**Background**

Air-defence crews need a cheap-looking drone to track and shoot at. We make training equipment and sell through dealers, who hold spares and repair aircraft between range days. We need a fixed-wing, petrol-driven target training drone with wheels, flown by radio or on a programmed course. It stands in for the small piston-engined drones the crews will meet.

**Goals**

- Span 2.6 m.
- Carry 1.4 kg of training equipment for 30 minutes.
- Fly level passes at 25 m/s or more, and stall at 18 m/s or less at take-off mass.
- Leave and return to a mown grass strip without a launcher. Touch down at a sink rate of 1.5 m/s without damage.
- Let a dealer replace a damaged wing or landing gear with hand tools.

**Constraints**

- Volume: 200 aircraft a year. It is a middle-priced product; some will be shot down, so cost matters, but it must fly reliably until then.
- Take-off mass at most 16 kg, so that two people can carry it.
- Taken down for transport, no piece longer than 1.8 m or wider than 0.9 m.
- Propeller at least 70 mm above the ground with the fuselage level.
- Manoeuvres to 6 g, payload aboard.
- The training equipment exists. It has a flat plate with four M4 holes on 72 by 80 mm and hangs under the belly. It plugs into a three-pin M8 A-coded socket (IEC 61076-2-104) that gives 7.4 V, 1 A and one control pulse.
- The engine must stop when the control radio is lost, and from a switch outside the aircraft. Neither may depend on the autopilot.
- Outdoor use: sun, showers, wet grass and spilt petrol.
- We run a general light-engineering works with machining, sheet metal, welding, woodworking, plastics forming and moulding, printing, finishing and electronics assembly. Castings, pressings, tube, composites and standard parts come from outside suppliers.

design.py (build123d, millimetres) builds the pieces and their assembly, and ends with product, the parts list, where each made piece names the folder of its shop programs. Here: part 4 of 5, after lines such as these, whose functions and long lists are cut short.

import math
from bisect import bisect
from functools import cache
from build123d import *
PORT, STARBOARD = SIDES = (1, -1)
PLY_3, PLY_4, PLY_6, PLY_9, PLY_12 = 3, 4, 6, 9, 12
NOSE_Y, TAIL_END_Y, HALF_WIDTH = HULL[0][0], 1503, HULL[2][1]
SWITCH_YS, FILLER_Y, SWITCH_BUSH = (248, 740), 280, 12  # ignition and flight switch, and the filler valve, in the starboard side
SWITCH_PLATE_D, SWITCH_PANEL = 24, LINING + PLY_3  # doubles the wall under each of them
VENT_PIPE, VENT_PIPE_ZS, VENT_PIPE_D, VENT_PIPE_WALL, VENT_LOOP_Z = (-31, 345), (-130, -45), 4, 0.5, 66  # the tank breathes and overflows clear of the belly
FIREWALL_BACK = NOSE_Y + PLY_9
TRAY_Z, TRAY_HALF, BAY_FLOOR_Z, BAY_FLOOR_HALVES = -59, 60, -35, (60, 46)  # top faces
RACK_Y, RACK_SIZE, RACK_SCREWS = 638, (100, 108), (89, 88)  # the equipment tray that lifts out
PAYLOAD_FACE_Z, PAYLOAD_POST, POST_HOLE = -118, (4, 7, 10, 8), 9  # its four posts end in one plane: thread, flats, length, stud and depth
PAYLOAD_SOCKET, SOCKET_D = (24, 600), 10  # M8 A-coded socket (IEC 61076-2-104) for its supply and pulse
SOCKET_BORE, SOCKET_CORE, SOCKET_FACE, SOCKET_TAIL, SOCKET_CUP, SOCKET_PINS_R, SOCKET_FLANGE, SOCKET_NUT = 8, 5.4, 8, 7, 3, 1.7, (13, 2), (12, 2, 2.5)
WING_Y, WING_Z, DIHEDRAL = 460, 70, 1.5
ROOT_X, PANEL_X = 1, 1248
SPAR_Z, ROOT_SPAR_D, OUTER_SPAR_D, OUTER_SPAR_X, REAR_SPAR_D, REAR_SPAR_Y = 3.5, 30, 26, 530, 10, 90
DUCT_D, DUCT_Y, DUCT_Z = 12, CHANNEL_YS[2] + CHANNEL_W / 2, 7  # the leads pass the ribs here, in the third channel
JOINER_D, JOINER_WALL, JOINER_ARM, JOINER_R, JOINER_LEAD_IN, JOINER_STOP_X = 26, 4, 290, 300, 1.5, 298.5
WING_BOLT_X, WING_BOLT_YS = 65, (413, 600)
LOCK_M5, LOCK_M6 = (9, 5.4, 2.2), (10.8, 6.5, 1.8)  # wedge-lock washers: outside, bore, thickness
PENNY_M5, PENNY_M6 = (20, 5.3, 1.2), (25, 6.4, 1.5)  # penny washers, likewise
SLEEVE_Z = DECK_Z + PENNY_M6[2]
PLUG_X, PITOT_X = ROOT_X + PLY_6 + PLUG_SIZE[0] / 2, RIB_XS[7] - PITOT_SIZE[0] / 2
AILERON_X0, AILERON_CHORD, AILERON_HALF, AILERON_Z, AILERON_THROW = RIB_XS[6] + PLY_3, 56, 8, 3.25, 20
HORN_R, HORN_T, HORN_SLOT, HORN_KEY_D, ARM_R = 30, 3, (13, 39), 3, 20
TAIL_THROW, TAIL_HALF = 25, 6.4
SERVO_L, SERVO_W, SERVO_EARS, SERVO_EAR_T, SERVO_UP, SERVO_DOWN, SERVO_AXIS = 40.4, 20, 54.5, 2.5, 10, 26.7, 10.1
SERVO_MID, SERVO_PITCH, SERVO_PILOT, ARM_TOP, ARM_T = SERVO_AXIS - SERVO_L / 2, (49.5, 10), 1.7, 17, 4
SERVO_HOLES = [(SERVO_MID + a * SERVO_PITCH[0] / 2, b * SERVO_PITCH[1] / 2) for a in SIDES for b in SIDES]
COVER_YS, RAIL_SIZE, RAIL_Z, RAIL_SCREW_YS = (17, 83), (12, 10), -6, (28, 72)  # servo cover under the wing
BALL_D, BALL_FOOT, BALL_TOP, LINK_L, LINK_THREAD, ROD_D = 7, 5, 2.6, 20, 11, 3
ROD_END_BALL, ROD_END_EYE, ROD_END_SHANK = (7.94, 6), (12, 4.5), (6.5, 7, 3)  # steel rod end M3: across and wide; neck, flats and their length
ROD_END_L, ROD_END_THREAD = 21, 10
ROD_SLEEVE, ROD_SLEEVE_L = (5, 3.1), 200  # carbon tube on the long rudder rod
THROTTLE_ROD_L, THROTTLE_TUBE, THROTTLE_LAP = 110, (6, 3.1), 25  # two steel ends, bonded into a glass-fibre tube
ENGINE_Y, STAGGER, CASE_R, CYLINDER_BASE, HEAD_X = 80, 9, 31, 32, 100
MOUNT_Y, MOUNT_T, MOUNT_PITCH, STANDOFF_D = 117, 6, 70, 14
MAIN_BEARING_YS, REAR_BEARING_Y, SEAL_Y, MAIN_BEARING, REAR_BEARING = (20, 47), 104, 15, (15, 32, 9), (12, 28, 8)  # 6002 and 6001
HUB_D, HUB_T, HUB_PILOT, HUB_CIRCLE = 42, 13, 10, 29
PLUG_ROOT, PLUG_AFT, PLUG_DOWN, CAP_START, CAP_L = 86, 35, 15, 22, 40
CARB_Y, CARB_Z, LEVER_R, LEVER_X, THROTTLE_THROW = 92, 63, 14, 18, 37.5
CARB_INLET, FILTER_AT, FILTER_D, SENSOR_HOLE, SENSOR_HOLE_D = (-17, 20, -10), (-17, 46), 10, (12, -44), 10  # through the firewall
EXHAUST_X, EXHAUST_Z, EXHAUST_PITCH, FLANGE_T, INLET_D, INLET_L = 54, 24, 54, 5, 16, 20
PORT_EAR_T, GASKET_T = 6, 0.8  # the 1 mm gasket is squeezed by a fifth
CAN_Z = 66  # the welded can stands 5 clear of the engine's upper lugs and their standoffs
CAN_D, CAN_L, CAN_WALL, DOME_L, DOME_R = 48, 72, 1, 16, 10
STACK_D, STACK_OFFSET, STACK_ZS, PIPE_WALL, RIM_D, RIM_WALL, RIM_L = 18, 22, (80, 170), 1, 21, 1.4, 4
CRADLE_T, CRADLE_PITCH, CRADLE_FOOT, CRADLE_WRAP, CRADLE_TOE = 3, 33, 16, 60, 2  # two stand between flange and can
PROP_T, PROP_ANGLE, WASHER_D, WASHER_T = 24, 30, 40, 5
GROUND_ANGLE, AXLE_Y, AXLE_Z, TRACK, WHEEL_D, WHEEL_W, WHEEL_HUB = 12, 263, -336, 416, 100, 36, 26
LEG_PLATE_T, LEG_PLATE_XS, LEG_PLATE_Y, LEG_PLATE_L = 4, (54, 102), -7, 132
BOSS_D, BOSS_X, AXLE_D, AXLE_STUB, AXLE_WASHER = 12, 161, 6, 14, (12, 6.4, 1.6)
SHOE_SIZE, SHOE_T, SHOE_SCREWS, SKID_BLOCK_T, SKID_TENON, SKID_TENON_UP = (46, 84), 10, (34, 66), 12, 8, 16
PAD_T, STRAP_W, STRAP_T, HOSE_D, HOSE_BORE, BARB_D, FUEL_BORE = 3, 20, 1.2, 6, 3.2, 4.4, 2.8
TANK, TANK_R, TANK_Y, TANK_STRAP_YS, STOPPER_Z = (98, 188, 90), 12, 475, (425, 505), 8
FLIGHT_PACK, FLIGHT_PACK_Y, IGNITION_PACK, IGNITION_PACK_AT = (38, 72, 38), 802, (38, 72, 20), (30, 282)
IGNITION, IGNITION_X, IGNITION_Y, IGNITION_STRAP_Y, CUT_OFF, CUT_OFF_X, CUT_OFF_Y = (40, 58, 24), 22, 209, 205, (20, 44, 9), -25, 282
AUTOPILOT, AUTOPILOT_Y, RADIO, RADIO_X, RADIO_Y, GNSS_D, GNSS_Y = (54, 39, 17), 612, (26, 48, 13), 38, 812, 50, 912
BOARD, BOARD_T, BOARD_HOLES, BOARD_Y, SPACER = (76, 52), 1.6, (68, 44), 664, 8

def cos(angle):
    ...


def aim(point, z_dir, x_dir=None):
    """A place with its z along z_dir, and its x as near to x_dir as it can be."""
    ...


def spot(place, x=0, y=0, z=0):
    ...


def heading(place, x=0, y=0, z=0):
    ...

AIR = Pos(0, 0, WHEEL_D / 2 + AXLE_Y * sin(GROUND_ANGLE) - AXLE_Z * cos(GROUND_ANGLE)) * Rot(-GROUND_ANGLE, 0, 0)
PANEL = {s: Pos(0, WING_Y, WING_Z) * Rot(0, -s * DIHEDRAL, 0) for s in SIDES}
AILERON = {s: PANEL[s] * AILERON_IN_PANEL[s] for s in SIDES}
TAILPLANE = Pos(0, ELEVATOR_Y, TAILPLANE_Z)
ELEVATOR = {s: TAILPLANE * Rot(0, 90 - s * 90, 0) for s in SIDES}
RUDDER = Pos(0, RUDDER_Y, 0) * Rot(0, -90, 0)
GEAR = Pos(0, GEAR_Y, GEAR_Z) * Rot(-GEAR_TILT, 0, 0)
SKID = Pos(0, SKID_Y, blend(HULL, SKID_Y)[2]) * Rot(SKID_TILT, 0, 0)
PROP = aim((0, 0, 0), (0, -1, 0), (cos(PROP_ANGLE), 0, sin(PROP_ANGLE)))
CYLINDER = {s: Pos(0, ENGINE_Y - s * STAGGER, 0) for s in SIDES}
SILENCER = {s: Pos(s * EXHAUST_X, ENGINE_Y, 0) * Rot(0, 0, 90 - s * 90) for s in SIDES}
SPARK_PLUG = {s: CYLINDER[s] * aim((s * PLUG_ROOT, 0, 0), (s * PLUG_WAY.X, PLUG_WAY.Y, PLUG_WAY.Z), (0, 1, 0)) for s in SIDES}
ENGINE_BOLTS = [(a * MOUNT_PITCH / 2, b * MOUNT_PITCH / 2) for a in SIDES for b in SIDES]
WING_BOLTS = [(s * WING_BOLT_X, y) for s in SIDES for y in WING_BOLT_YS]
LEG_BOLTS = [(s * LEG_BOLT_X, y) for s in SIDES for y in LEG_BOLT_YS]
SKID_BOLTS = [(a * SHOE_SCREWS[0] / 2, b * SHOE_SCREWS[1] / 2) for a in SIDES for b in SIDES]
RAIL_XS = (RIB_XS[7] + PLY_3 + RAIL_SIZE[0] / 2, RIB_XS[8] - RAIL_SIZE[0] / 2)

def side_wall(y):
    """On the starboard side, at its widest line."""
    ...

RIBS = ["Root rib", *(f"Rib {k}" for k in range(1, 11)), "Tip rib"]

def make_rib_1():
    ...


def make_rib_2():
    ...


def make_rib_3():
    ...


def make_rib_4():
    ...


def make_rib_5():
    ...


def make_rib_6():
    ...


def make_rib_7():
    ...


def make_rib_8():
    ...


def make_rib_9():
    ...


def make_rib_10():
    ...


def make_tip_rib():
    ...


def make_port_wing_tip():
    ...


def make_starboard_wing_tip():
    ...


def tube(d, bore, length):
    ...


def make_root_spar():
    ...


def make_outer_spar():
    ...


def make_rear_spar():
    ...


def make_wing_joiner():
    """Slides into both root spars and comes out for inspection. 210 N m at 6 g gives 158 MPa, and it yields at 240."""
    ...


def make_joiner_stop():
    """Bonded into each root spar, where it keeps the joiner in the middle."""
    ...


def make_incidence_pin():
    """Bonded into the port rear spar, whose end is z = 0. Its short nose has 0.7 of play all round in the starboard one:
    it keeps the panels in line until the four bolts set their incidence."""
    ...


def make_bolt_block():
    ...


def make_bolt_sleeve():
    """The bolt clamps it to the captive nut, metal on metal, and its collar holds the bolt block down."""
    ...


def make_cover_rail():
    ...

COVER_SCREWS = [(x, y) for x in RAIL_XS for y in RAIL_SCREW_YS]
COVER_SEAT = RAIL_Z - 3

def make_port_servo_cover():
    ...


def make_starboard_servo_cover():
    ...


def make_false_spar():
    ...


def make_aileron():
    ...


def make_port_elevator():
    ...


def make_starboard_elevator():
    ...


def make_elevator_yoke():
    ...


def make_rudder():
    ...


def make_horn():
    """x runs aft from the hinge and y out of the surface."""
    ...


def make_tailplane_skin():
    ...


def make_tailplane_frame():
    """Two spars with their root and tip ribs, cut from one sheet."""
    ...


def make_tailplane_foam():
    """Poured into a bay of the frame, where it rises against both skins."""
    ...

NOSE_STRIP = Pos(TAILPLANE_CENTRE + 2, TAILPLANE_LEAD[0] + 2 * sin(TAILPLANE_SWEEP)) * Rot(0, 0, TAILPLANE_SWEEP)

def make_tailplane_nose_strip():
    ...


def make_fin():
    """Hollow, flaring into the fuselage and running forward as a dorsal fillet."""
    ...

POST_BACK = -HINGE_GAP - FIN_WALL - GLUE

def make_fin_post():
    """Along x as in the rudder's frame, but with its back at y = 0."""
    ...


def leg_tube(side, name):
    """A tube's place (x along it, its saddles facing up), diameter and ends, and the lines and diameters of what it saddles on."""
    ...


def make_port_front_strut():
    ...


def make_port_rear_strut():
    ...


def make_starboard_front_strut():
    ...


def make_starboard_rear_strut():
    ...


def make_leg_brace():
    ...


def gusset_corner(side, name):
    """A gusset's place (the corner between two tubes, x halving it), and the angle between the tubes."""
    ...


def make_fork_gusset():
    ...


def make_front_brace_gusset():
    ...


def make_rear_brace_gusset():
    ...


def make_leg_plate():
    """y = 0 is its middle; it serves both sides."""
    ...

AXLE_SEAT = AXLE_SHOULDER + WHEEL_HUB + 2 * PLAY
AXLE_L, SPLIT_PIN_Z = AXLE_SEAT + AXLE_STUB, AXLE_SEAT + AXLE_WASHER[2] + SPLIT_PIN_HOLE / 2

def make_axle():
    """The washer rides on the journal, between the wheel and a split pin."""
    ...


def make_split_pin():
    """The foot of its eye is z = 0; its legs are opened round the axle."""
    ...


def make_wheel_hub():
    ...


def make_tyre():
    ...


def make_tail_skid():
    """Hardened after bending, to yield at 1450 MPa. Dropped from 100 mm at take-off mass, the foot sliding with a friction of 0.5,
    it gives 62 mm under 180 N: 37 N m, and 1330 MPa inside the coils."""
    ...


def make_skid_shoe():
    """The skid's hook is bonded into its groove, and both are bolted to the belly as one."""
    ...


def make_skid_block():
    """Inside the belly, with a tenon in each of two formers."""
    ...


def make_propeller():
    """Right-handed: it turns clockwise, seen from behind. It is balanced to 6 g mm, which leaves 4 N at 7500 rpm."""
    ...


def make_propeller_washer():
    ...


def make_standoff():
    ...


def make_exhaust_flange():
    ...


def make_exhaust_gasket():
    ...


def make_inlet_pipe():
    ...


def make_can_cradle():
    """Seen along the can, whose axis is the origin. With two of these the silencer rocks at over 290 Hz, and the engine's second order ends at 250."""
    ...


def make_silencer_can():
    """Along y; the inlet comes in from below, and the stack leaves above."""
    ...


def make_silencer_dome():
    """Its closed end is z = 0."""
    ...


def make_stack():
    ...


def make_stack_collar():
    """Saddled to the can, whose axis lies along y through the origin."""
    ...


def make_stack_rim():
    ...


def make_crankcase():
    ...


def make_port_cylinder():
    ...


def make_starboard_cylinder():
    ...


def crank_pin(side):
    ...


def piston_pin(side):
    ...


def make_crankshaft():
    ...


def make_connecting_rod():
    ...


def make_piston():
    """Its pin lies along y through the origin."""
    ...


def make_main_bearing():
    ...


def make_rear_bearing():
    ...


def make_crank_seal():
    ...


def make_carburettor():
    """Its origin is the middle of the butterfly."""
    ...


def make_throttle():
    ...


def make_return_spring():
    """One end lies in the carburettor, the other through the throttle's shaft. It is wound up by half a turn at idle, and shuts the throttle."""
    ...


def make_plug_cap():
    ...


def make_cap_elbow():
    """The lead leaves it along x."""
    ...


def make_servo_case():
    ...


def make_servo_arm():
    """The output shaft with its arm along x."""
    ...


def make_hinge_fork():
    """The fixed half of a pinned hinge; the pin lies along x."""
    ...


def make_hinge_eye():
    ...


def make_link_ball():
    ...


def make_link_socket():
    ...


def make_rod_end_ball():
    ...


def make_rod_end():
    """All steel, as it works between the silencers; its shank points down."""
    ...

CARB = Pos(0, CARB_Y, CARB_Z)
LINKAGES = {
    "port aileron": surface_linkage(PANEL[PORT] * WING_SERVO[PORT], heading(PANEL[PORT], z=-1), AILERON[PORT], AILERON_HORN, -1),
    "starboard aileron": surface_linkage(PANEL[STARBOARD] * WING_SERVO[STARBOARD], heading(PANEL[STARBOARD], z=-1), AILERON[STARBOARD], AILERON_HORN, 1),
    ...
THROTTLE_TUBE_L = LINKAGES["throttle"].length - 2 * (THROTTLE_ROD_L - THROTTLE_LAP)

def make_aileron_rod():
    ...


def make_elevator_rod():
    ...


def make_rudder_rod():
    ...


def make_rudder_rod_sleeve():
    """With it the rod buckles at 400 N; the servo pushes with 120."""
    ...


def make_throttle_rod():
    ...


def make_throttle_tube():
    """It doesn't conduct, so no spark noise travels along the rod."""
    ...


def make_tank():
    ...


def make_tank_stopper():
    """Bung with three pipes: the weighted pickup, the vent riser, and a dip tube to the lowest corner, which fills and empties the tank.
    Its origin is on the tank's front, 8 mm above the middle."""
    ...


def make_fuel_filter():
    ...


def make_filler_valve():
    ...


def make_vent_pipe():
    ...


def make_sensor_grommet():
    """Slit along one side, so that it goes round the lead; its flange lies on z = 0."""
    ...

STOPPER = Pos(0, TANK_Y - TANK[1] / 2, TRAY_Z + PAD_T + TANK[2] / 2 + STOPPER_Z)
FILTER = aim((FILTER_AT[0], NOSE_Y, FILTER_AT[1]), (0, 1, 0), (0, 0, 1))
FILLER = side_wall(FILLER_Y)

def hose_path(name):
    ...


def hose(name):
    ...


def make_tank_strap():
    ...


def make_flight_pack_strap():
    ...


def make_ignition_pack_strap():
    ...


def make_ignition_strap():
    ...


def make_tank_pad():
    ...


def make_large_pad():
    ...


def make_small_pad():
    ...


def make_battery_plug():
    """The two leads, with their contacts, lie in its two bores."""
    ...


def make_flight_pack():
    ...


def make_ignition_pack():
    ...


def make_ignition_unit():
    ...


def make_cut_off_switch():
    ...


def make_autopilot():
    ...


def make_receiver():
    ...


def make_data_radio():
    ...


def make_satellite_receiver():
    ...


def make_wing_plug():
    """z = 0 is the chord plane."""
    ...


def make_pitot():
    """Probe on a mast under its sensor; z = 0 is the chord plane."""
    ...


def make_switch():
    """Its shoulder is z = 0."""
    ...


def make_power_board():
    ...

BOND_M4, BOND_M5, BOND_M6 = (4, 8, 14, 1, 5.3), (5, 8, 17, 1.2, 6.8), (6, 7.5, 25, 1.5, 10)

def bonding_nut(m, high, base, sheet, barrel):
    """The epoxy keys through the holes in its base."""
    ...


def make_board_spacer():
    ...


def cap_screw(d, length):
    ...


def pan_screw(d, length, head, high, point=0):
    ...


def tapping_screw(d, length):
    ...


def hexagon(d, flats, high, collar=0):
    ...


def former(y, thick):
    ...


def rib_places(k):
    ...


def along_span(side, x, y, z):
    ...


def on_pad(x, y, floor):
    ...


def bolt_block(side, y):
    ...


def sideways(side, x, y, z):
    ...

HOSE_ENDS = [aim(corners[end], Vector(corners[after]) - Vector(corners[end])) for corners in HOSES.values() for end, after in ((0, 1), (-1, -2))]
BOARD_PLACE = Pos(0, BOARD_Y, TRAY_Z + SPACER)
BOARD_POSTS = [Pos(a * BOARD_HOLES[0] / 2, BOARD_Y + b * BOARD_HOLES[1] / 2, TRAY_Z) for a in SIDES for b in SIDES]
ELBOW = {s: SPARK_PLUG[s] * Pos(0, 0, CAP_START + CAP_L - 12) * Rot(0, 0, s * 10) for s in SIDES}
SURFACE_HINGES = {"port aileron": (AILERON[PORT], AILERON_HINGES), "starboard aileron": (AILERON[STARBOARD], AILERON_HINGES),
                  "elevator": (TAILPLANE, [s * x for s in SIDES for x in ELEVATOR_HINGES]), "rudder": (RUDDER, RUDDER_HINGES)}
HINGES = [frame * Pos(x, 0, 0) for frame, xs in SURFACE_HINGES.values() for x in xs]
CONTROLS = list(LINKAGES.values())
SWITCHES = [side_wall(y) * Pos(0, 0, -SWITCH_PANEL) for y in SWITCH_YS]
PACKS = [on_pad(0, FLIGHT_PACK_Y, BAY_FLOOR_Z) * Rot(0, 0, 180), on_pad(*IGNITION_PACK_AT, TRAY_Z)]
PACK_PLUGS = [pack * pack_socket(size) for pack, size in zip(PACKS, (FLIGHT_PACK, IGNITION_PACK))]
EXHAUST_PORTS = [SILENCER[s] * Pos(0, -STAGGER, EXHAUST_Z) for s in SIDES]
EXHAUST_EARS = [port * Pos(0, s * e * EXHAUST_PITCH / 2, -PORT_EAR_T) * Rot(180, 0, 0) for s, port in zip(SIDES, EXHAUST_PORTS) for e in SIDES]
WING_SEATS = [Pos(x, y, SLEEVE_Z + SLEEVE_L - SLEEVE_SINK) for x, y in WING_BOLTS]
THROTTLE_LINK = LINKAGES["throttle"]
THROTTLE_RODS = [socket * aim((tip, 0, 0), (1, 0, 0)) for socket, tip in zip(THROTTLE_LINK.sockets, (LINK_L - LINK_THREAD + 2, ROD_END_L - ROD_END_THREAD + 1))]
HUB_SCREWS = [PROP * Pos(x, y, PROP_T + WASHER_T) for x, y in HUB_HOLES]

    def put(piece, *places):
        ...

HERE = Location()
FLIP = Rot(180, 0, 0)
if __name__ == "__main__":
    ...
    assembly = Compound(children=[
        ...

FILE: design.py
        *put(make_rib_1(), *rib_places(1)),  # Rib 1
        *put(make_rib_2(), *rib_places(2)),  # Rib 2
        *put(make_rib_3(), *rib_places(3)),  # Rib 3
        *put(make_rib_4(), *rib_places(4)),  # Rib 4
        *put(make_rib_5(), *rib_places(5)),  # Rib 5
        *put(make_rib_6(), *rib_places(6)),  # Rib 6
        *put(make_rib_7(), *rib_places(7)),  # Rib 7
        *put(make_rib_8(), *rib_places(8)),  # Rib 8
        *put(make_rib_9(), *rib_places(9)),  # Rib 9
        *put(make_rib_10(), *rib_places(10)),  # Rib 10
        *put(make_tip_rib(), *rib_places(11)),  # Tip rib
        *put(make_port_wing_tip(), PANEL[PORT]),  # Port wing tip
        *put(make_starboard_wing_tip(), PANEL[STARBOARD]),  # Starboard wing tip
        *put(make_root_spar(), *[along_span(s, ROOT_X + 1, 0, SPAR_Z) for s in SIDES]),  # Root spar
        *put(make_outer_spar(), *[along_span(s, OUTER_SPAR_X, 0, SPAR_Z) for s in SIDES]),  # Outer spar
        *put(make_rear_spar(), *[along_span(s, ROOT_X, REAR_SPAR_Y, SPAR_Z + 1) for s in SIDES]),  # Rear spar
        *put(make_false_spar(), *AILERON.values()),  # False spar
        *put(make_wing_joiner(), Pos(0, WING_Y, WING_Z + SPAR_Z / cos(DIHEDRAL))),  # Wing joiner
        *put(make_joiner_stop(), *[along_span(s, JOINER_STOP_X, 0, SPAR_Z) for s in SIDES]),  # Joiner stop
        *put(make_incidence_pin(), along_span(PORT, ROOT_X, REAR_SPAR_Y, SPAR_Z + 1)),  # Incidence pin
        *put(make_bolt_block(), *[bolt_block(s, y) for s in SIDES for y in WING_BOLT_YS]),  # Bolt block
        *put(make_bolt_sleeve(), *[Pos(x, y, SLEEVE_Z) for x, y in WING_BOLTS]),  # Bolt sleeve
        *put(tube(*LOCK_M6), *WING_SEATS),  # Wing lock washer
        *put(cap_screw(6, 45), *[seat * Pos(0, 0, LOCK_M6[2]) for seat in WING_SEATS]),  # Wing bolt
        *put(make_cover_rail(), *[PANEL[s] * Pos(s * x, sum(COVER_YS) / 2, RAIL_Z) for s in SIDES for x in RAIL_XS]),  # Cover rail
        *put(make_port_servo_cover(), PANEL[PORT]),  # Port servo cover
        *put(make_starboard_servo_cover(), PANEL[STARBOARD]),  # Starboard servo cover
        *put(tapping_screw(2.9, 13), *[PANEL[s] * Pos(s * x, y, COVER_SEAT) * FLIP for s in SIDES for x, y in COVER_SCREWS]),  # Cover screw
        *put(make_wing_plug(), *[PANEL[s] * Pos(s * PLUG_X, DUCT_Y) for s in SIDES]),  # Wing plug
        *put(make_pitot(), PANEL[STARBOARD] * Pos(-PITOT_X, DUCT_Y)),  # Pitot sensor
        *put(make_aileron(), *AILERON.values()),  # Aileron

        *put(make_tailplane_skin(), *ELEVATOR.values()),  # Tailplane skin
        *put(make_tailplane_frame(), TAILPLANE),  # Tailplane frame
        *put(make_tailplane_foam(), *ELEVATOR.values()),  # Tailplane foam
        *put(make_tailplane_nose_strip(), *[half * NOSE_STRIP for half in ELEVATOR.values()]),  # Tailplane nose strip
        *put(make_port_elevator(), ELEVATOR[PORT]),  # Port elevator
        *put(make_starboard_elevator(), ELEVATOR[STARBOARD]),  # Starboard elevator
        *put(make_elevator_yoke(), TAILPLANE),  # Elevator yoke
        *put(make_fin(), HERE),  # Fin
        *put(make_fin_post(), RUDDER * Pos(0, POST_BACK)),  # Fin post
        *put(make_rudder(), RUDDER),  # Rudder
        *put(make_hinge_fork(), *HINGES),  # Hinge fork
        *put(make_hinge_eye(), *HINGES),  # Hinge eye
        *put(make_horn(), *[c.horn for c in CONTROLS[:4]]),  # Horn
        *put(make_servo_case(), *[c.servo for c in CONTROLS]),  # Servo case
        *put(make_servo_arm(), *[c.arm for c in CONTROLS]),  # Servo arm
        *put(tapping_screw(2.2, 9.5), *[c.servo * Pos(*hole, SERVO_EAR_T) for c in CONTROLS for hole in SERVO_HOLES]),  # Servo screw
        *put(make_link_ball(), *[ball for c in CONTROLS for ball in c.balls][:-1]),  # Link ball
        *put(make_link_socket(), *[socket for c in CONTROLS for socket in c.sockets][:-1]),  # Link socket
        *put(make_rod_end_ball(), THROTTLE_LINK.balls[1] * Rot(90, 0, 0)),  # Rod end ball
        *put(make_rod_end(), THROTTLE_LINK.sockets[1] * aim((0, 0, 0), (-1, 0, 0), (0, 1, 0))),  # Rod end
        *put(hexagon(ROD_D, 5.5, 2.4), *[socket * aim((ROD_END_L if socket is THROTTLE_LINK.sockets[1] else LINK_L, 0, 0), (1, 0, 0), (0, 1, 0))
                                         for c in CONTROLS for socket in c.sockets]),  # Jam nut
        *put(make_aileron_rod(), *[c.rod for c in CONTROLS[:2]]),  # Aileron rod
        *put(make_elevator_rod(), LINKAGES["elevator"].rod),  # Elevator rod
        *put(make_rudder_rod(), LINKAGES["rudder"].rod),  # Rudder rod
        *put(make_rudder_rod_sleeve(), LINKAGES["rudder"].rod * Pos(0, 0, (LINKAGES["rudder"].length - ROD_SLEEVE_L) / 2)),  # Rudder rod sleeve
        *put(make_throttle_rod(), *THROTTLE_RODS),  # Throttle rod
        *put(make_throttle_tube(), THROTTLE_LINK.rod * Pos(0, 0, THROTTLE_ROD_L - THROTTLE_LAP)),  # Throttle tube
        *put(cap_screw(3, 12), *[c.balls[0] * Pos(0, 0, BALL_TOP) for c in CONTROLS]),  # Arm screw with thread lock
        *put(cap_screw(3, 10), THROTTLE_LINK.balls[1] * Pos(0, 0, ROD_END_BALL[1] / 2)),  # Lever screw with thread lock
        *put(cap_screw(3, 16), *[c.balls[1] * Pos(0, 0, BALL_TOP) for c in CONTROLS[:4]]),  # Horn screw
        *put(hexagon(3, 5.5, 2.4, 1.6), *[c.balls[1] * Pos(0, 0, -BALL_FOOT - HORN_T) * FLIP for c in CONTROLS[:4]]),  # Horn lock nut

        *put(make_leg_plate(), *[GEAR * Pos(0, LEG_PLATE_Y, -LEG_PLATE_T / 2) * Rot(0, 90 - s * 90, 0) * Pos(0, 0, -LEG_PLATE_T / 2) for s in SIDES]),  # Leg plate
        *put(make_port_front_strut(), leg_tube(PORT, "front")[0]),  # Port front strut
        *put(make_port_rear_strut(), leg_tube(PORT, "rear")[0]),  # Port rear strut
        *put(make_starboard_front_strut(), leg_tube(STARBOARD, "front")[0]),  # Starboard front strut
        *put(make_starboard_rear_strut(), leg_tube(STARBOARD, "rear")[0]),  # Starboard rear strut
        *put(make_leg_brace(), *[leg_tube(s, "brace")[0] for s in SIDES]),  # Leg brace
        *put(make_fork_gusset(), *[gusset_corner(s, "fork")[0] for s in SIDES]),  # Fork gusset
        *put(make_front_brace_gusset(), *[gusset_corner(s, "front")[0] for s in SIDES]),  # Front brace gusset
        *put(make_rear_brace_gusset(), *[gusset_corner(s, "rear")[0] for s in SIDES]),  # Rear brace gusset
        *put(make_axle(), *[sideways(s, BOSS_X, AXLE_Y, AXLE_Z) for s in SIDES]),  # Axle
        *put(cap_screw(4, 16), *[GEAR * Pos(x, y, -LEG_PLATE_T) * FLIP for x, y in LEG_BOLTS]),  # Leg bolt with thread lock
        *put(make_wheel_hub(), *[sideways(s, TRACK / 2, AXLE_Y, AXLE_Z) for s in SIDES]),  # Wheel hub
        *put(make_tyre(), *[sideways(s, TRACK / 2, AXLE_Y, AXLE_Z) for s in SIDES]),  # Tyre
        *put(tube(*AXLE_WASHER), *[sideways(s, BOSS_X + AXLE_SEAT, AXLE_Y, AXLE_Z) for s in SIDES]),  # Axle washer
        *put(make_split_pin(), *[Pos(s * (BOSS_X + SPLIT_PIN_Z), AXLE_Y, AXLE_Z + AXLE_D / 2) * Rot(0, 0, 90) for s in SIDES]),  # Split pin
        *put(make_tail_skid(), SKID),  # Tail skid
        *put(make_skid_shoe(), SKID),  # Skid shoe
        *put(make_skid_block(), HERE),  # Skid block
        *put(bonding_nut(*BOND_M4), *[SKID * Pos(x, y, SKID_BLOCK_T) for x, y in SKID_BOLTS]),  # Skid captive nut
        *put(tube(9, 4.3, 0.8), *[SKID * Pos(x, y, -SHOE_T) * FLIP for x, y in SKID_BOLTS]),  # Skid washer
        *put(cap_screw(4, 25), *[SKID * Pos(x, y, -SHOE_T - 0.8) * FLIP for x, y in SKID_BOLTS]),  # Skid bolt with nylon patch

        *put(make_crankcase(), HERE),  # Engine crankcase
        *put(make_port_cylinder(), CYLINDER[PORT]),  # Port cylinder
        *put(make_starboard_cylinder(), CYLINDER[STARBOARD]),  # Starboard cylinder
        *put(make_crankshaft(), HERE),  # Crankshaft
        *put(make_connecting_rod(), *[aim(crank_pin(s), (0, 1, 0), piston_pin(s) - crank_pin(s)) for s in SIDES]),  # Connecting rod
        *put(make_piston(), *[aim(piston_pin(s), (s, 0, 0), (0, 0, 1)) for s in SIDES]),  # Piston
        *put(make_main_bearing(), *[aim((0, y, 0), (0, 1, 0)) for y in MAIN_BEARING_YS]),  # Main bearing
        *put(make_rear_bearing(), aim((0, REAR_BEARING_Y, 0), (0, 1, 0))),  # Rear bearing
        *put(make_crank_seal(), aim((0, SEAL_Y, 0), (0, 1, 0))),  # Crank seal
        *put(make_carburettor(), CARB),  # Carburettor
        *put(make_throttle(), CARB),  # Throttle
        *put(make_return_spring(), CARB),  # Return spring
        *put(make_plug_cap(), *[SPARK_PLUG[s] * Pos(0, 0, CAP_START) for s in SIDES]),  # Plug cap
        *put(make_cap_elbow(), *ELBOW.values()),  # Cap elbow
        *put(tube(*PENNY_M5), *[aim((x, NOSE_Y, z), (0, -1, 0)) for x, z in ENGINE_BOLTS]),  # Firewall washer
        *put(make_standoff(), *[aim((x, NOSE_Y - PENNY_M5[2], z), (0, -1, 0)) for x, z in ENGINE_BOLTS]),  # Standoff
        *put(cap_screw(5, 60), *[aim((x, MOUNT_Y, z), (0, -1, 0)) for x, z in ENGINE_BOLTS]),  # Engine bolt
        *put(hexagon(5, 8, 4.7, 1.5), *[aim((x, FIREWALL_BACK + BOND_M5[3], z), (0, 1, 0)) for x, z in ENGINE_BOLTS]),  # Engine lock nut
        *put(make_exhaust_gasket(), *EXHAUST_PORTS),  # Exhaust gasket
        *put(make_exhaust_flange(), *[port * Pos(0, 0, GASKET_T) for port in EXHAUST_PORTS]),  # Exhaust flange
        *put(make_inlet_pipe(), *[port * Pos(0, 0, GASKET_T + 1) for port in EXHAUST_PORTS]),  # Inlet pipe
        *put(make_can_cradle(), *[SILENCER[s] * Pos(0, e * CRADLE_PITCH / 2 - STAGGER, CAN_Z) * former(-CRADLE_T / 2, CRADLE_T) for s in SIDES for e in SIDES]),  # Can cradle
        *put(make_silencer_can(), *[SILENCER[s] * Pos(0, 0, CAN_Z) for s in SIDES]),  # Silencer can
        *put(make_silencer_dome(), *[SILENCER[s] * aim((0, e * (CAN_L / 2 + DOME_L), CAN_Z), (0, -e, 0)) for s in SIDES for e in SIDES]),  # Silencer dome
        *put(make_stack(), *[SILENCER[s] * Pos(0, -STACK_OFFSET, STACK_ZS[0]) for s in SIDES]),  # Stack
        *put(make_stack_collar(), *[SILENCER[s] * Pos(0, -STACK_OFFSET, CAN_Z) for s in SIDES]),  # Stack collar
        *put(make_stack_rim(), SILENCER[PORT] * Pos(0, -STACK_OFFSET, STACK_ZS[1] - RIM_L)),  # Stack rim
        *put(tube(*LOCK_M5), *EXHAUST_EARS),  # Exhaust lock washer
        *put(cap_screw(5, 14), *[ear * Pos(0, 0, LOCK_M5[2]) for ear in EXHAUST_EARS]),  # Exhaust screw
        *put(make_propeller(), PROP),  # Propeller
        *put(make_propeller_washer(), PROP * Pos(0, 0, PROP_T)),  # Propeller washer
        *put(cap_screw(5, 40), *HUB_SCREWS),  # Hub screw with thread lock

        *put(make_tank(), on_pad(0, TANK_Y, TRAY_Z)),  # Fuel tank
        *put(make_tank_stopper(), STOPPER),  # Tank stopper
        *put(make_tank_pad(), Pos(0, TANK_Y, TRAY_Z)),  # Tank pad
        *put(make_tank_strap(), *[Pos(0, y, TRAY_Z) for y in TANK_STRAP_YS]),  # Tank strap
        *put(make_fuel_filter(), FILTER),  # Fuel filter
        *put(hexagon(FILTER_D, 13, 2.5), FILTER * Pos(0, 0, PLY_9)),  # Filter nut
        *put(make_filler_valve(), FILLER),  # Filler valve
        *put(hexagon(SWITCH_BUSH, 15, 2.5), FILLER * Pos(0, 0, -SWITCH_PANEL) * FLIP),  # Filler nut
        *put(make_vent_pipe(), Pos(*VENT_PIPE, VENT_PIPE_ZS[0])),  # Vent pipe
        *put(hose("Feed hose"), HERE),  # Feed hose
        *put(hose("Carburettor hose"), HERE),  # Carburettor hose
        *put(hose("Vent hose"), HERE),  # Vent hose
        *put(hose("Filler hose"), HERE),  # Filler hose
        *put(tube(HOSE_D + 0.8, HOSE_D - 0.2, 2.5), *[end * Pos(0, 0, 2) for end in HOSE_ENDS]),  # Hose clip
        *put(make_sensor_grommet(), aim((SENSOR_HOLE[0], NOSE_Y, SENSOR_HOLE[1]), (0, -1, 0))),  # Sensor grommet
        *put(make_flight_pack(), PACKS[0]),  # Flight battery
        *put(make_ignition_pack(), PACKS[1]),  # Ignition battery
        *put(make_battery_plug(), *PACK_PLUGS),  # Battery plug
        *put(make_ignition_unit(), on_pad(IGNITION_X, IGNITION_Y, TRAY_Z)),  # Ignition unit
        *put(make_flight_pack_strap(), Pos(0, FLIGHT_PACK_Y, BAY_FLOOR_Z)),  # Flight battery strap
        *put(make_ignition_pack_strap(), Pos(*IGNITION_PACK_AT, TRAY_Z)),  # Ignition battery strap
        *put(make_ignition_strap(), Pos(IGNITION_X, IGNITION_STRAP_Y, TRAY_Z)),  # Ignition strap
        *put(make_large_pad(), *[pack * Pos(0, 0, -PAD_T) for pack in PACKS], Pos(IGNITION_X, IGNITION_Y, TRAY_Z), Pos(0, AUTOPILOT_Y, TRAY_Z) * Rot(0, 0, 90), Pos(0, GNSS_Y, BAY_FLOOR_Z)),  # Large pad
        *put(make_small_pad(), Pos(CUT_OFF_X, CUT_OFF_Y, TRAY_Z), *[Pos(s * RADIO_X, RADIO_Y, BAY_FLOOR_Z) for s in SIDES]),  # Small pad
        *put(make_cut_off_switch(), on_pad(CUT_OFF_X, CUT_OFF_Y, TRAY_Z)),  # Ignition cut-off
        *put(make_autopilot(), on_pad(0, AUTOPILOT_Y, TRAY_Z)),  # Autopilot
        *put(make_receiver(), on_pad(RADIO_X, RADIO_Y, BAY_FLOOR_Z)),  # Receiver
        *put(make_data_radio(), on_pad(-RADIO_X, RADIO_Y, BAY_FLOOR_Z)),  # Data radio
        *put(make_satellite_receiver(), on_pad(0, GNSS_Y, BAY_FLOOR_Z)),  # Satellite receiver
        *put(make_switch(), *SWITCHES),  # Switch
        *put(hexagon(SWITCH_BUSH, 15, 2.5), *[side_wall(y) for y in SWITCH_YS]),  # Switch nut
        *put(make_power_board(), BOARD_PLACE),  # Power board
        *put(make_board_spacer(), *BOARD_POSTS),  # Board spacer
        *put(pan_screw(3, 5, 5.6, 2.4), *[post * Pos(0, 0, SPACER + BOARD_T) for post in BOARD_POSTS]),  # Board screw with thread lock
        *put(pan_screw(3, 6, 5.6, 2.4), *[post * Pos(0, 0, -PLY_3) * FLIP for post in BOARD_POSTS]),  # Spacer screw with thread lock
        *put(tapping_screw(2.9, 9.5), *[Pos(a * RACK_SCREWS[0] / 2, RACK_Y + b * RACK_SCREWS[1] / 2, TRAY_Z) for a in SIDES for b in SIDES]),  # Tray screw
    ])

    def at(*point):
        return [round(v, 3) for v in spot(AIR, *(point if len(point) == 3 else point[0]))]

    def way(*direction):
        return [round(v, 6) for v in heading(AIR, *(direction if len(direction) == 3 else direction[0]))]

    def copies(name, first, last=None):
        """Copies first to last, or 1 to first."""
        return [f"{name}-{k}" for k in (range(first, last + 1) if last else range(1, first + 1))]

    def fuel_hose(name, grade, grams_per_mm):
        length = hose_path(name).length
        return bought(f"{grade} fuel hose {HOSE_BORE} x {HOSE_D}, {length:.0f} long", f"rubber {grade}", "black rubber", round(grams_per_mm * length, 1))

    def made(material, finish, *names):
        return {name: {"folder": name.lower().replace(" ", "_"), "material": material, "finish": finish} for name in names}

    def bought(name, material, finish, grams, **more):
        return {"bought": name, "material": material, "finish": finish, "grams": grams, **more}

    def thread(d, pitch, start, end, male=False):
        return {"male": male, "d": d, "pitch": pitch, "from": list(start), "to": list(end)}

    def captive(size, pitch, grams):
        return bought(f"bonding nut M{size[0]} x {size[1]} with perforated round base, steel", "mild steel", "zinc steel", grams, threads=[thread(size[0], pitch, (0, 0, size[3] - size[1]), (0, 0, size[3]))])

    WHITE, PAINTED, BLUE, BLACK = "#f4f5f7 plastic", "#f4f5f7 paint", "#2a7fb0 paint", "black plastic"
    NAMES = {PORT: "Port", STARBOARD: "Starboard"}
    ENGINE = "two-stroke petrol motor, flat twin 60 cc, 4.5 kW at 7500 rpm, with Hall position sensor and carburettor"
    SERVO = "hobby servo standard 60 g, digital, metal gears 300:1, potentiometer, 7.4 V, 2 N m, with 20 mm arm"
    HINGE, LINK, WHEEL = "pinned hinge point 4 x 34, nylon with steel pin", "ball link M3, nylon with brass ball", "model aircraft wheel 100 x 36, bore 6.1"
    FUEL_TANK, CAP = "fuel tank 1.5 l with stopper, clunk, dip tube and vent riser", "shielded spark plug cap for M10 plugs"
    ROD_END, PAYLOAD_OUTLET = "female rod end M3, right-hand, bore 3, 2.4 kN", "circular connector M8 A, 3 pins, panel, rear mount, 60 V, 3 A"
    POUR_FOAM = "two-part rigid polyurethane pour foam, 35 kg/m3"
    pieces = {
        **made("ASA", PAINTED, "Port shell", "Starboard shell", "Nose hatch", "Rear hatch", "Tailplane skin", "Centre strip",
               *(f"{side} {name}" for side in NAMES.values() for name in ("upper skin", "lower skin"))),  # two-part polyurethane, against petrol
        **made("ASA", WHITE, "Keel strip", "Crown strip", *(f"{side} leading edge cuff" for side in NAMES.values())),
        **made("PA12", PAINTED, "Nose ring", "Tail cone", "Fin", "Skid shoe", *(f"{side} {name}" for side in NAMES.values() for name in ("wing tip", "servo cover"))),
        **made("PA12", "light grey plastic", "Hatch frame", "Bay frame", "Skid block", "Payload cradle", "Port gear doubler", "Starboard gear doubler", "Incidence pin"),
        **made("PA12", BLACK, "Elevator servo mount", "Rudder servo mount"),
        **made("plywood", "dark grey paint", "Firewall"),
        **made("plywood", PAINTED, "Tailplane frame"),
        **made("plywood", "plywood", *RIBS[2:6], *RIBS[9:]),
        **made("plywood", "varnished plywood", "Gear former", "Front former", "Tank former", "Wing former", "Bay former", "Tail former", "Skid former", "Nose tray", "Tank tray",
               "Wing frame", "Tray frame", "Equipment tray", "Bay floor", "Throttle shelf", "Switch plate", "Gear plate", "Joiner stop", *RIBS[:2], *RIBS[6:9]),
        **made("spruce", PAINTED, "False spar"),
        **made("spruce", "spruce", "Fin post", "Tailplane nose strip"),
        **made("beech", "beech", "Bolt block"),
        **made("beech", "varnished beech", "Cover rail"),
        **made("cedar", PAINTED, "Aileron", "Port elevator", "Starboard elevator", "Rudder"),
        **made("maple", "#c87a32 varnished maple", "Propeller"),
        **made("phenolic laminate", PAINTED, "Horn"),
        **made("aluminium 6061-T6", "aluminium", "Bolt sleeve", "Standoff", "Propeller washer"),
        **made("brass C260", "brass", "Vent pipe"),
        **made("aluminium 6061-T6", "dark grey anodised aluminium", "Wing joiner"),  # the hard coat insulates it from the carbon
        **made("alloy steel 42CrMo4", BLUE, "Leg plate", "Leg brace", "Fork gusset", "Front brace gusset", "Rear brace gusset",
               *(f"{side} {name} strut" for side in NAMES.values() for name in ("front", "rear"))),
        **made("alloy steel 42CrMo4", "zinc steel", "Axle"),
        **made("spring steel", "blackened steel", "Tail skid", "Elevator yoke"),
        **made("stainless steel 304", "stainless steel", "Exhaust flange", "Inlet pipe", "Can cradle", "Silencer can", "Silencer dome", "Stack", "Stack collar", "Stack rim",
               "Aileron rod", "Elevator rod", "Rudder rod", "Throttle rod"),
        **made("foam", "dark grey foam", "Vent filter", "Tank pad", "Large pad", "Small pad"),
        **made("foam", "#e8dcae foam", "Port wing foam", "Starboard wing foam"),
        **made("FR4", "green", "Power board"),
        "Root spar": bought("carbon fibre tube 30 x 26.2 x 658", "carbon fibre", "black carbon fibre", 172),
        "Outer spar": bought("carbon fibre tube 26 x 24 x 718", "carbon fibre", "black carbon fibre", 88),
        "Rear spar": bought("carbon fibre tube 10 x 8 x 1247", "carbon fibre", "black carbon fibre", 55),
        "Rudder rod sleeve": bought(f"carbon fibre tube 5 x 3.1 x {ROD_SLEEVE_L}", "carbon fibre", "black carbon fibre", 3.7),
        "Throttle tube": bought(f"glass-fibre tube 6 x 3.1 x {THROTTLE_TUBE_L}", "glass fibre", "#d8dcc8 plastic", 8),
        "Tailplane foam": bought(POUR_FOAM, "rigid polyurethane foam", "#e8dcae foam", 10),
        "Engine crankcase": bought(ENGINE, "aluminium", "aluminium", 400),
        "Port cylinder": bought(ENGINE, "aluminium", "#4a4b47 paint", 215),
        "Starboard cylinder": bought(ENGINE, "aluminium", "#4a4b47 paint", 215),
        "Crankshaft": bought(ENGINE, "steel", "steel", 400, threads=[thread(5, 0.8, spot(screw, z=-PROP_T - WASHER_T), spot(screw, z=-PROP_T - WASHER_T - HUB_T)) for screw in HUB_SCREWS]),
        "Connecting rod": bought(ENGINE, "steel", "steel", 30),
        "Piston": bought(ENGINE, "aluminium", "aluminium", 38),
        "Main bearing": bought(ENGINE, "bearing steel", "steel", 30),
        "Rear bearing": bought(ENGINE, "bearing steel", "steel", 22),
        "Crank seal": bought(ENGINE, "rubber NBR", "black rubber", 3),
        "Carburettor": bought(ENGINE, "aluminium", "#9a978c paint", 85),
        "Throttle": bought(ENGINE, "brass", "brass", 10, threads=[thread(3, 0.5, (LEVER_X, 0, -LEVER_R), (LEVER_X - ARM_T, 0, -LEVER_R))]),
        "Return spring": bought(ENGINE, "stainless spring steel 301", "stainless steel", 0.6, flexible=True),
        "Plug cap": bought(CAP, "steel", "chrome", 14),
        "Cap elbow": bought(CAP, "silicone", "black rubber", 5),
        "Servo case": bought(SERVO, "pa6, glass-filled", BLACK, 57),
        "Servo arm": bought(SERVO, "aluminium", "black anodised aluminium", 5, threads=[thread(3, 0.5, (ARM_R, 0, ARM_TOP), (ARM_R, 0, ARM_TOP - ARM_T))]),
        "Hinge fork": bought(HINGE, "PA6", WHITE, 0.3),
        "Hinge eye": bought(HINGE, "PA6", WHITE, 0.3),
        "Link ball": bought(LINK, "brass", "brass", 1.2),
        "Link socket": bought(LINK, "PA6", BLACK, 0.6, threads=[thread(3, 0.5, (LINK_L, 0, 0), (LINK_L - LINK_THREAD, 0, 0))]),
        "Rod end ball": bought(ROD_END, "bearing steel", "chrome", 1.5),
        "Rod end": bought(ROD_END, "zinc steel", "zinc steel", 4.5, threads=[thread(3, 0.5, (0, 0, -ROD_END_L), (0, 0, ROD_END_THREAD - ROD_END_L))]),
        "Wheel hub": bought(WHEEL, "PA6", "#d9d2c0 plastic", 30),
        "Tyre": bought(WHEEL, "polyurethane", "#ecebe4 rubber", 70),
        "Fuel tank": bought(FUEL_TANK, "HDPE", "white plastic", 95),
        "Tank stopper": bought(FUEL_TANK, "brass", "brass", 55),  # brass pipes and pickup in a rubber bung
        "Fuel filter": bought("bulkhead fuel filter M10 x 0.75 for 3 mm hose", "aluminium", "aluminium", 5, threads=[thread(FILTER_D, 0.75, (0, 0, 0), (0, 0, 16), True)]),
        "Filter nut": bought("panel nut M10 x 0.75", "brass", "chrome", 1.3, threads=[thread(FILTER_D, 0.75, (0, 0, 0), (0, 0, 2.5))]),
        "Filler valve": bought("self-sealing bulkhead fuelling valve M12 x 0.75 for 3 mm hose, FKM seals", "aluminium", "aluminium", 6,
                               threads=[thread(SWITCH_BUSH, 0.75, (0, 0, 0), (0, 0, -13), True)]),
        "Filler nut": bought("panel nut M12 x 0.75", "brass", "chrome", 1.5, threads=[thread(SWITCH_BUSH, 0.75, (0, 0, 0), (0, 0, 2.5))]),
        **{name: fuel_hose(name, "NBR", 0.024) for name in ("Feed hose", "Vent hose", "Filler hose")},
        "Carburettor hose": fuel_hose("Carburettor hose", "FKM", 0.037),  # runs between the hot silencers
        "Hose clip": bought("spring band clip for 6 mm hose", "stainless steel", "stainless steel", 0.22, flexible=True),
        "Lead grommet": bought("slit rubber grommet for a 22 mm hole, bore 6, 1.5 mm panel", "rubber NBR", "black rubber", 2.5),
        "Sensor grommet": bought("slit cable bush 10 x 4 x 9", "rubber NBR", "black rubber", 1),
        "Exhaust gasket": bought("exhaust gasket for the engine's port, 1 mm, to 550 C", "graphite", "dark grey graphite", 1),

        "Battery plug": bought("XT30 battery plug, keyed, 15 A", "PA6", "yellow plastic", 0.9),
        "Wing lock washer": bought("wedge-lock washer pair M6, 6.5 x 10.8 x 1.8", "steel", "zinc steel", 0.8),
        "Exhaust lock washer": bought("wedge-lock washer pair M5, stainless, 5.4 x 9 x 2.2", "stainless steel", "stainless steel", 0.7),
        "Firewall washer": bought("large or penny washer M5, 20 x 1.2, zinc steel", "mild steel", "zinc steel", 2.75),
        "Wing seat washer": bought("large or penny washer M6, 25 x 1.5, zinc steel", "mild steel", "zinc steel", 5.4),
        "Tank strap": bought("hook-and-loop strap 20 x 450", "nylon webbing", "black webbing", 6, flexible=True),
        "Flight battery strap": bought("hook-and-loop strap 20 x 220", "nylon webbing", "black webbing", 3, flexible=True),
        "Ignition battery strap": bought("hook-and-loop strap 20 x 180", "nylon webbing", "black webbing", 3, flexible=True),
        "Ignition strap": bought("hook-and-loop strap 20 x 200", "nylon webbing", "black webbing", 3, flexible=True),
        "Flight battery": bought("lithium-ion battery 2S2P 7.4 V 5.2 Ah 20 A, with protection, thermistor and XT30 socket", "cells in pvc", "blue plastic", 205),
        "Ignition battery": bought("lithium-ion battery 2S1P 7.4 V 2.6 Ah 5 A, with protection, thermistor and XT30 socket", "cells in pvc", "blue plastic", 105),
        "Ignition unit": bought("twin-cylinder CDI ignition unit 6 to 8.4 V 0.8 A", "aluminium", "aluminium", 140),
        "Ignition cut-off": bought("optically isolated ignition cut-off switch 7.4 V 3 A, open without a signal", "ABS", "red plastic", 14),
        "Autopilot": bought("autopilot (flight controller board in its case) 5 V 0.5 A with gyros, accelerometers and barometer", "ABS", "dark grey plastic", 42),
        "Receiver": bought("radio control receiver 2.4 GHz 5 V 0.1 A with aerial", "ABS", BLACK, 16),
        "Data radio": bought("telemetry radio 868 MHz 5 V 0.3 A with aerial", "ABS", BLACK, 32),
        "Satellite receiver": bought("GNSS receiver with compass 5 V 0.1 A", "ABS", BLACK, 34),
        "Pitot sensor": bought("pitot probe with airspeed sensor 5 V", "ABS", "light grey plastic", 12),
        "Wing plug": bought("keyed wing connector pair, 8 poles, 5 A", "PA6", "green plastic", 6),
        "Switch": bought("toggle switch M12, on-off, SPST, 15 A 12 V DC", "steel", "zinc steel", 20, threads=[thread(SWITCH_BUSH, 0.75, (0, 0, 0), (0, 0, 10), True)]),
        "Switch nut": bought("panel nut M12 x 0.75", "brass", "chrome", 1.5, threads=[thread(SWITCH_BUSH, 0.75, (0, 0, 0), (0, 0, 2.5))]),
        "Board spacer": bought("hexagon standoff M3 x 8, female-female, 5.5 across flats, brass", "brass", "brass", 1.41,
                               threads=[thread(3, 0.5, (0, 0, end), (0, 0, SPACER / 2)) for end in (0, SPACER)]),
        "Payload post": bought("male-female hexagon standoff M4 x 10 + 8, 7 across flats, brass", "brass", "brass", 3.61,
                               threads=[thread(4, 0.7, (0, 0, -1.05), (0, 0, -PAYLOAD_POST[3]), True), thread(4, 0.7, (0, 0, PAYLOAD_POST[2]), (0, 0, PAYLOAD_POST[2] - PAYLOAD_POST[3]))]),
        "Payload socket": bought(PAYLOAD_OUTLET, "brass, nickel plated", "nickel", 4.5,
                                 threads=[thread(SOCKET_D, 0.75, (0, 0, 0), (0, 0, SOCKET_FACE), True), thread(SOCKET_BORE, 1, (0, 0, 1), (0, 0, SOCKET_FACE))]),
        "Socket insert": bought(PAYLOAD_OUTLET, "pa66", BLACK, 0.7),
        "Socket contacts": bought(PAYLOAD_OUTLET, "brass, gold plated", "gold", 0.45),
        "Socket nut": bought(PAYLOAD_OUTLET, "brass, nickel plated", "nickel", 1, threads=[thread(SOCKET_D, 0.75, (0, 0, SOCKET_NUT[1]), (0, 0, sum(SOCKET_NUT[1:])))]),
        "Skid captive nut": captive(BOND_M4, 0.7, 2),
        "Firewall captive nut": captive(BOND_M5, 0.8, 2.7),
        "Gear captive nut": captive(BOND_M4, 0.7, 2),
        "Payload captive nut": captive(BOND_M4, 0.7, 2),
        "Wing captive nut": captive(BOND_M6, 1, 7.4),
        "Hatch screw": {"bought": "ISO7045 M3x10", "finish": "blackened steel"},
        "Axle washer": {"bought": "ISO7089 M6", "finish": "black zinc steel"},
        "Split pin": bought("opened split pin ISO1234 1.6 x 12, in 6 mm pin, zinc-plated steel", "mild steel", "zinc steel", 0.19, flexible=True),
        "Wing bolt": {"bought": "ISO4762 M6x45", "finish": "zinc steel"},
        "Painted screw": {"bought": "ISO7045 M3x10", "finish": PAINTED},
        **{name: {"bought": size} for name, size in {
            "Tray screw": "TAPPING 2.9x9.5", "Cover screw": "TAPPING 2.9x13", "Servo screw": "TAPPING 2.2x9.5", "Hatch insert": "INSERT M3x6",
            "Skid bolt with nylon patch": "ISO4762 M4x25",  # locked dry to DIN 267-28, as it passes the shell's ASA
            "Skid washer": "ISO7089 M4", "Lever screw with thread lock": "ISO4762 M3x10",
            "Engine bolt": "ISO4762 M5x60", "Hub screw with thread lock": "ISO4762 M5x40", "Exhaust screw": "ISO4762 M5x14",
            "Leg bolt with thread lock": "ISO4762 M4x16", "Horn screw": "ISO4762 M3x16", "Arm screw with thread lock": "ISO4762 M3x12",
            "Board screw with thread lock": "ISO7045 M3x5", "Spacer screw with thread lock": "ISO7045 M3x6",
            "Jam nut": "ISO4032 M3", "Horn lock nut": "ISO10511 M3", "Engine lock nut": "ISO7040 M5"}.items()},
    }
    pieces["Exhaust flange"]["threads"] = [thread(5, 0.8, (0, e * EXHAUST_PITCH / 2, 0), (0, e * EXHAUST_PITCH / 2, FLANGE_T)) for e in SIDES]

    # The five controls: each is a servo arm, a rod with two ball links, and what that moves.
    HINGE_NUMBERS = {"port aileron": (1, 4), "starboard aileron": (5, 8), "elevator": (9, 14), "rudder": (15, 17)}
    MOVED = {"port aileron": ["Aileron-1"], "starboard aileron": ["Aileron-2"], "elevator": ["Port elevator-1", "Starboard elevator-1", "Elevator yoke-1"],
             "rudder": ["Rudder-1"], "throttle": ["Throttle-1"]}
    RODS = dict(zip(LINKAGES, [["Aileron rod-1"], ["Aileron rod-2"], ["Elevator rod-1"], ["Rudder rod-1", "Rudder rod sleeve-1"], ["Throttle tube-1", *copies("Throttle rod", 2)]]))
    THROWS = dict(zip(LINKAGES, [AILERON_THROW, AILERON_THROW, TAIL_THROW, TAIL_THROW, THROTTLE_THROW]))
    bodies, joints, loops, drives, joins = {"airframe": []}, [], [], [], []
    for n, (name, control) in enumerate(LINKAGES.items(), 1):
        frame = SURFACE_HINGES[name][0] if control.horn else CARB
        ratio = (HORN_R if control.horn else LEVER_R) / ARM_R
        far = ([f"Horn-{n}", f"Horn screw-{n}", f"Horn lock nut-{n}", f"Link ball-{2 * n}", *copies("Hinge eye", *HINGE_NUMBERS[name])] if control.horn
               else ["Lever screw with thread lock-1", "Rod end ball-1"])
        bodies[name] = [*MOVED[name], *far]
        bodies[f"{name} arm"] = [f"Servo arm-{n}", f"Link ball-{2 * n - 1}", f"Arm screw with thread lock-{n}"]
        bodies[f"{name} rod"] = [*RODS[name], f"Link socket-{2 * n - 1}", f"Link socket-{2 * n}" if control.horn else "Rod end-1", *copies("Jam nut", 2 * n - 1, 2 * n)]
        joints += [
            {"name": name, "type": "hinge", "on": "airframe", "moves": name, "at": at(frame.position), "axis": way(heading(frame, 1)), "range": [-THROWS[name], THROWS[name]]},
            {"name": f"{name} servo", "type": "hinge", "on": "airframe", "moves": f"{name} arm", "at": at(control.servo.position), "axis": way(heading(control.servo, z=1))},
            {"name": f"{name} link", "type": "ball", "on": f"{name} arm", "moves": f"{name} rod", "at": at(control.balls[0].position), "axis": way(control.way)},
        ]
        loops.append({"between": [f"{name} rod", name], "type": "ball", "at": at(control.balls[1].position), "axis": way(heading(control.balls[1], z=1))})
        drives.append({"joint": name, "by": [f"Servo case-{n}", f"Servo arm-{n}"], "rated": round(0.67 * ratio, 2), "peak": round(2 * ratio, 2), "speed": round(375 / ratio)})
    bodies["propeller"] = ["Crankshaft-1", "Propeller-1", "Propeller washer-1", *copies("Hub screw with thread lock", 4)]
    joints.append({"name": "propeller", "type": "hinge", "on": "airframe", "moves": "propeller", "at": at(0, 0, 0), "axis": way(0, -1, 0)})
    drives.append({"joint": "propeller", "by": ["Engine crankcase-1", "Crankshaft-1"], "rated": 5.7, "peak": 6.2, "speed": 45000})
    for n, (s, side) in enumerate(NAMES.items(), 1):
        rod, piston, wheel = (f"{side.lower()} {name}" for name in ("connecting rod", "piston", "wheel"))
        bodies |= {rod: [f"Connecting rod-{n}"], piston: [f"Piston-{n}"], wheel: [f"Wheel hub-{n}", f"Tyre-{n}"]}
        joints += [
            {"name": rod, "type": "hinge", "on": "propeller", "moves": rod, "at": at(crank_pin(s)), "axis": way(0, 1, 0)},
            {"name": piston, "type": "slide", "on": "airframe", "moves": piston, "at": at(piston_pin(s)), "axis": way(s, 0, 0)},
            {"name": wheel, "type": "hinge", "on": "airframe", "moves": wheel, "at": at(s * TRACK / 2, AXLE_Y, AXLE_Z), "axis": way(1, 0, 0)},
        ]
        loops.append({"between": [rod, piston], "at": at(piston_pin(s)), "axis": way(0, 1, 0)})

    def join(kind, one, *others):
        """Names without a number mean the only copy."""
        name = lambda copy: copy if copy.rpartition("-")[2].isdigit() else copy + "-1"
        joins.extend([name(one), name(other), kind] for other in others)

    FORMERS = ["Firewall", "Gear former", "Front former", "Tank former", "Wing former", "Bay former", "Tail former", "Skid former"]
    join("glue", "Port shell", "Starboard shell", "Elevator servo mount")
    join("glue", "Starboard shell", "Rudder servo mount", "Vent pipe", *copies("Switch plate", 3))
    join("glue", "Firewall", "Nose ring", "Hatch frame")
    join("glue", "Throttle shelf", "Front former", "Tank former")
    join("glue", "Nose tray", "Firewall", "Gear former", "Front former", "Vent pipe", *copies("Large pad", 2, 3), "Small pad-1")
    join("glue", "Skid block", "Tail former", "Skid former", "Keel strip", *copies("Skid captive nut", 4))
    join("press", "Hatch frame", *copies("Hatch insert", 6))
    join("press", "Bay frame", *copies("Hatch insert", 7, 10))
    join("glue", "Rudder rod", "Rudder rod sleeve")
    join("glue", "Throttle tube", *copies("Throttle rod", 2))
    join("glue", "Gear plate", "Gear former", "Front former")
    join("glue", "Tank tray", "Front former", "Tank former", "Tank pad")
    join("glue", "Wing frame", "Front former", "Tank former", "Wing former")
    join("glue", "Tray frame", "Tank former", "Wing former")
    join("glue", "Bay floor", "Wing former", "Bay former", "Large pad-1", "Large pad-5", *copies("Small pad", 2, 3))
    join("glue", "Front former", "Hatch frame")
    join("glue", "Payload cradle", "Front former", "Tank former", *copies("Payload captive nut", 4))
    # The avionics stick to their pads with double-sided tape and peel off
    join("glue", "Large pad-4", "Equipment tray", "Autopilot")
    for name, under in (("Satellite receiver", "Large pad-5"), ("Ignition cut-off", "Small pad-1"), ("Receiver", "Small pad-2"), ("Data radio", "Small pad-3")):
        join("glue", name, under)
    for band, *tied in (("Tank strap-1", "Fuel tank", "Tank tray"), ("Tank strap-2", "Fuel tank", "Tank tray"), ("Flight battery strap", "Flight battery", "Bay floor"),
                        ("Ignition battery strap", "Ignition battery", "Nose tray"), ("Ignition strap", "Ignition unit", "Nose tray")):
        join("tie", band, *tied)
    join("glue", "Firewall", *copies("Firewall captive nut", 4))
    join("glue", "Gear plate", *copies("Gear captive nut", 8))
    join("glue", "Wing frame", *copies("Wing captive nut", 4), *copies("Wing seat washer", 4))
    # Plugs, grommets, caps and hoses push on and pull off by hand
    join("press", "Firewall", "Sensor grommet")
    join("press", "Flight battery", "Battery plug-1")
    join("press", "Ignition battery", "Battery plug-2")
    for n, (name, *barbs) in enumerate((("Feed hose", "Tank stopper", "Fuel filter"), ("Carburettor hose", "Fuel filter", "Carburettor"),
                                        ("Vent hose", "Tank stopper", "Vent pipe"), ("Filler hose", "Tank stopper", "Filler valve")), 1):
        join("press", name, *barbs)
        join("clamp", name, *copies("Hose clip", 2 * n - 1, 2 * n))
    join("glue", "Tailplane frame", *copies("Tailplane skin", 2), *copies("Hinge fork", 9, 14))
    join("glue", "Tailplane skin-1", "Tailplane skin-2")
    for skin in copies("Tailplane skin", 2):
        join("glue", skin, *copies("Tailplane foam", 2), *copies("Tailplane nose strip", 2))
    join("glue", "Fin post", "Tail cone", "Fin", *copies("Hinge fork", 15, 17))
    join("glue", "Rudder", "Horn-4", *copies("Hinge eye", 15, 17))
    join("glue", "Port elevator", "Horn-3", "Elevator yoke", *copies("Hinge eye", 9, 11))
    join("glue", "Starboard elevator", "Elevator yoke", *copies("Hinge eye", 12, 14))
    join("glue", "Skid shoe", "Tail skid")
    join("glue", "Payload socket", "Socket insert")  # it comes potted
    join("weld", "Stack-1", "Stack rim")
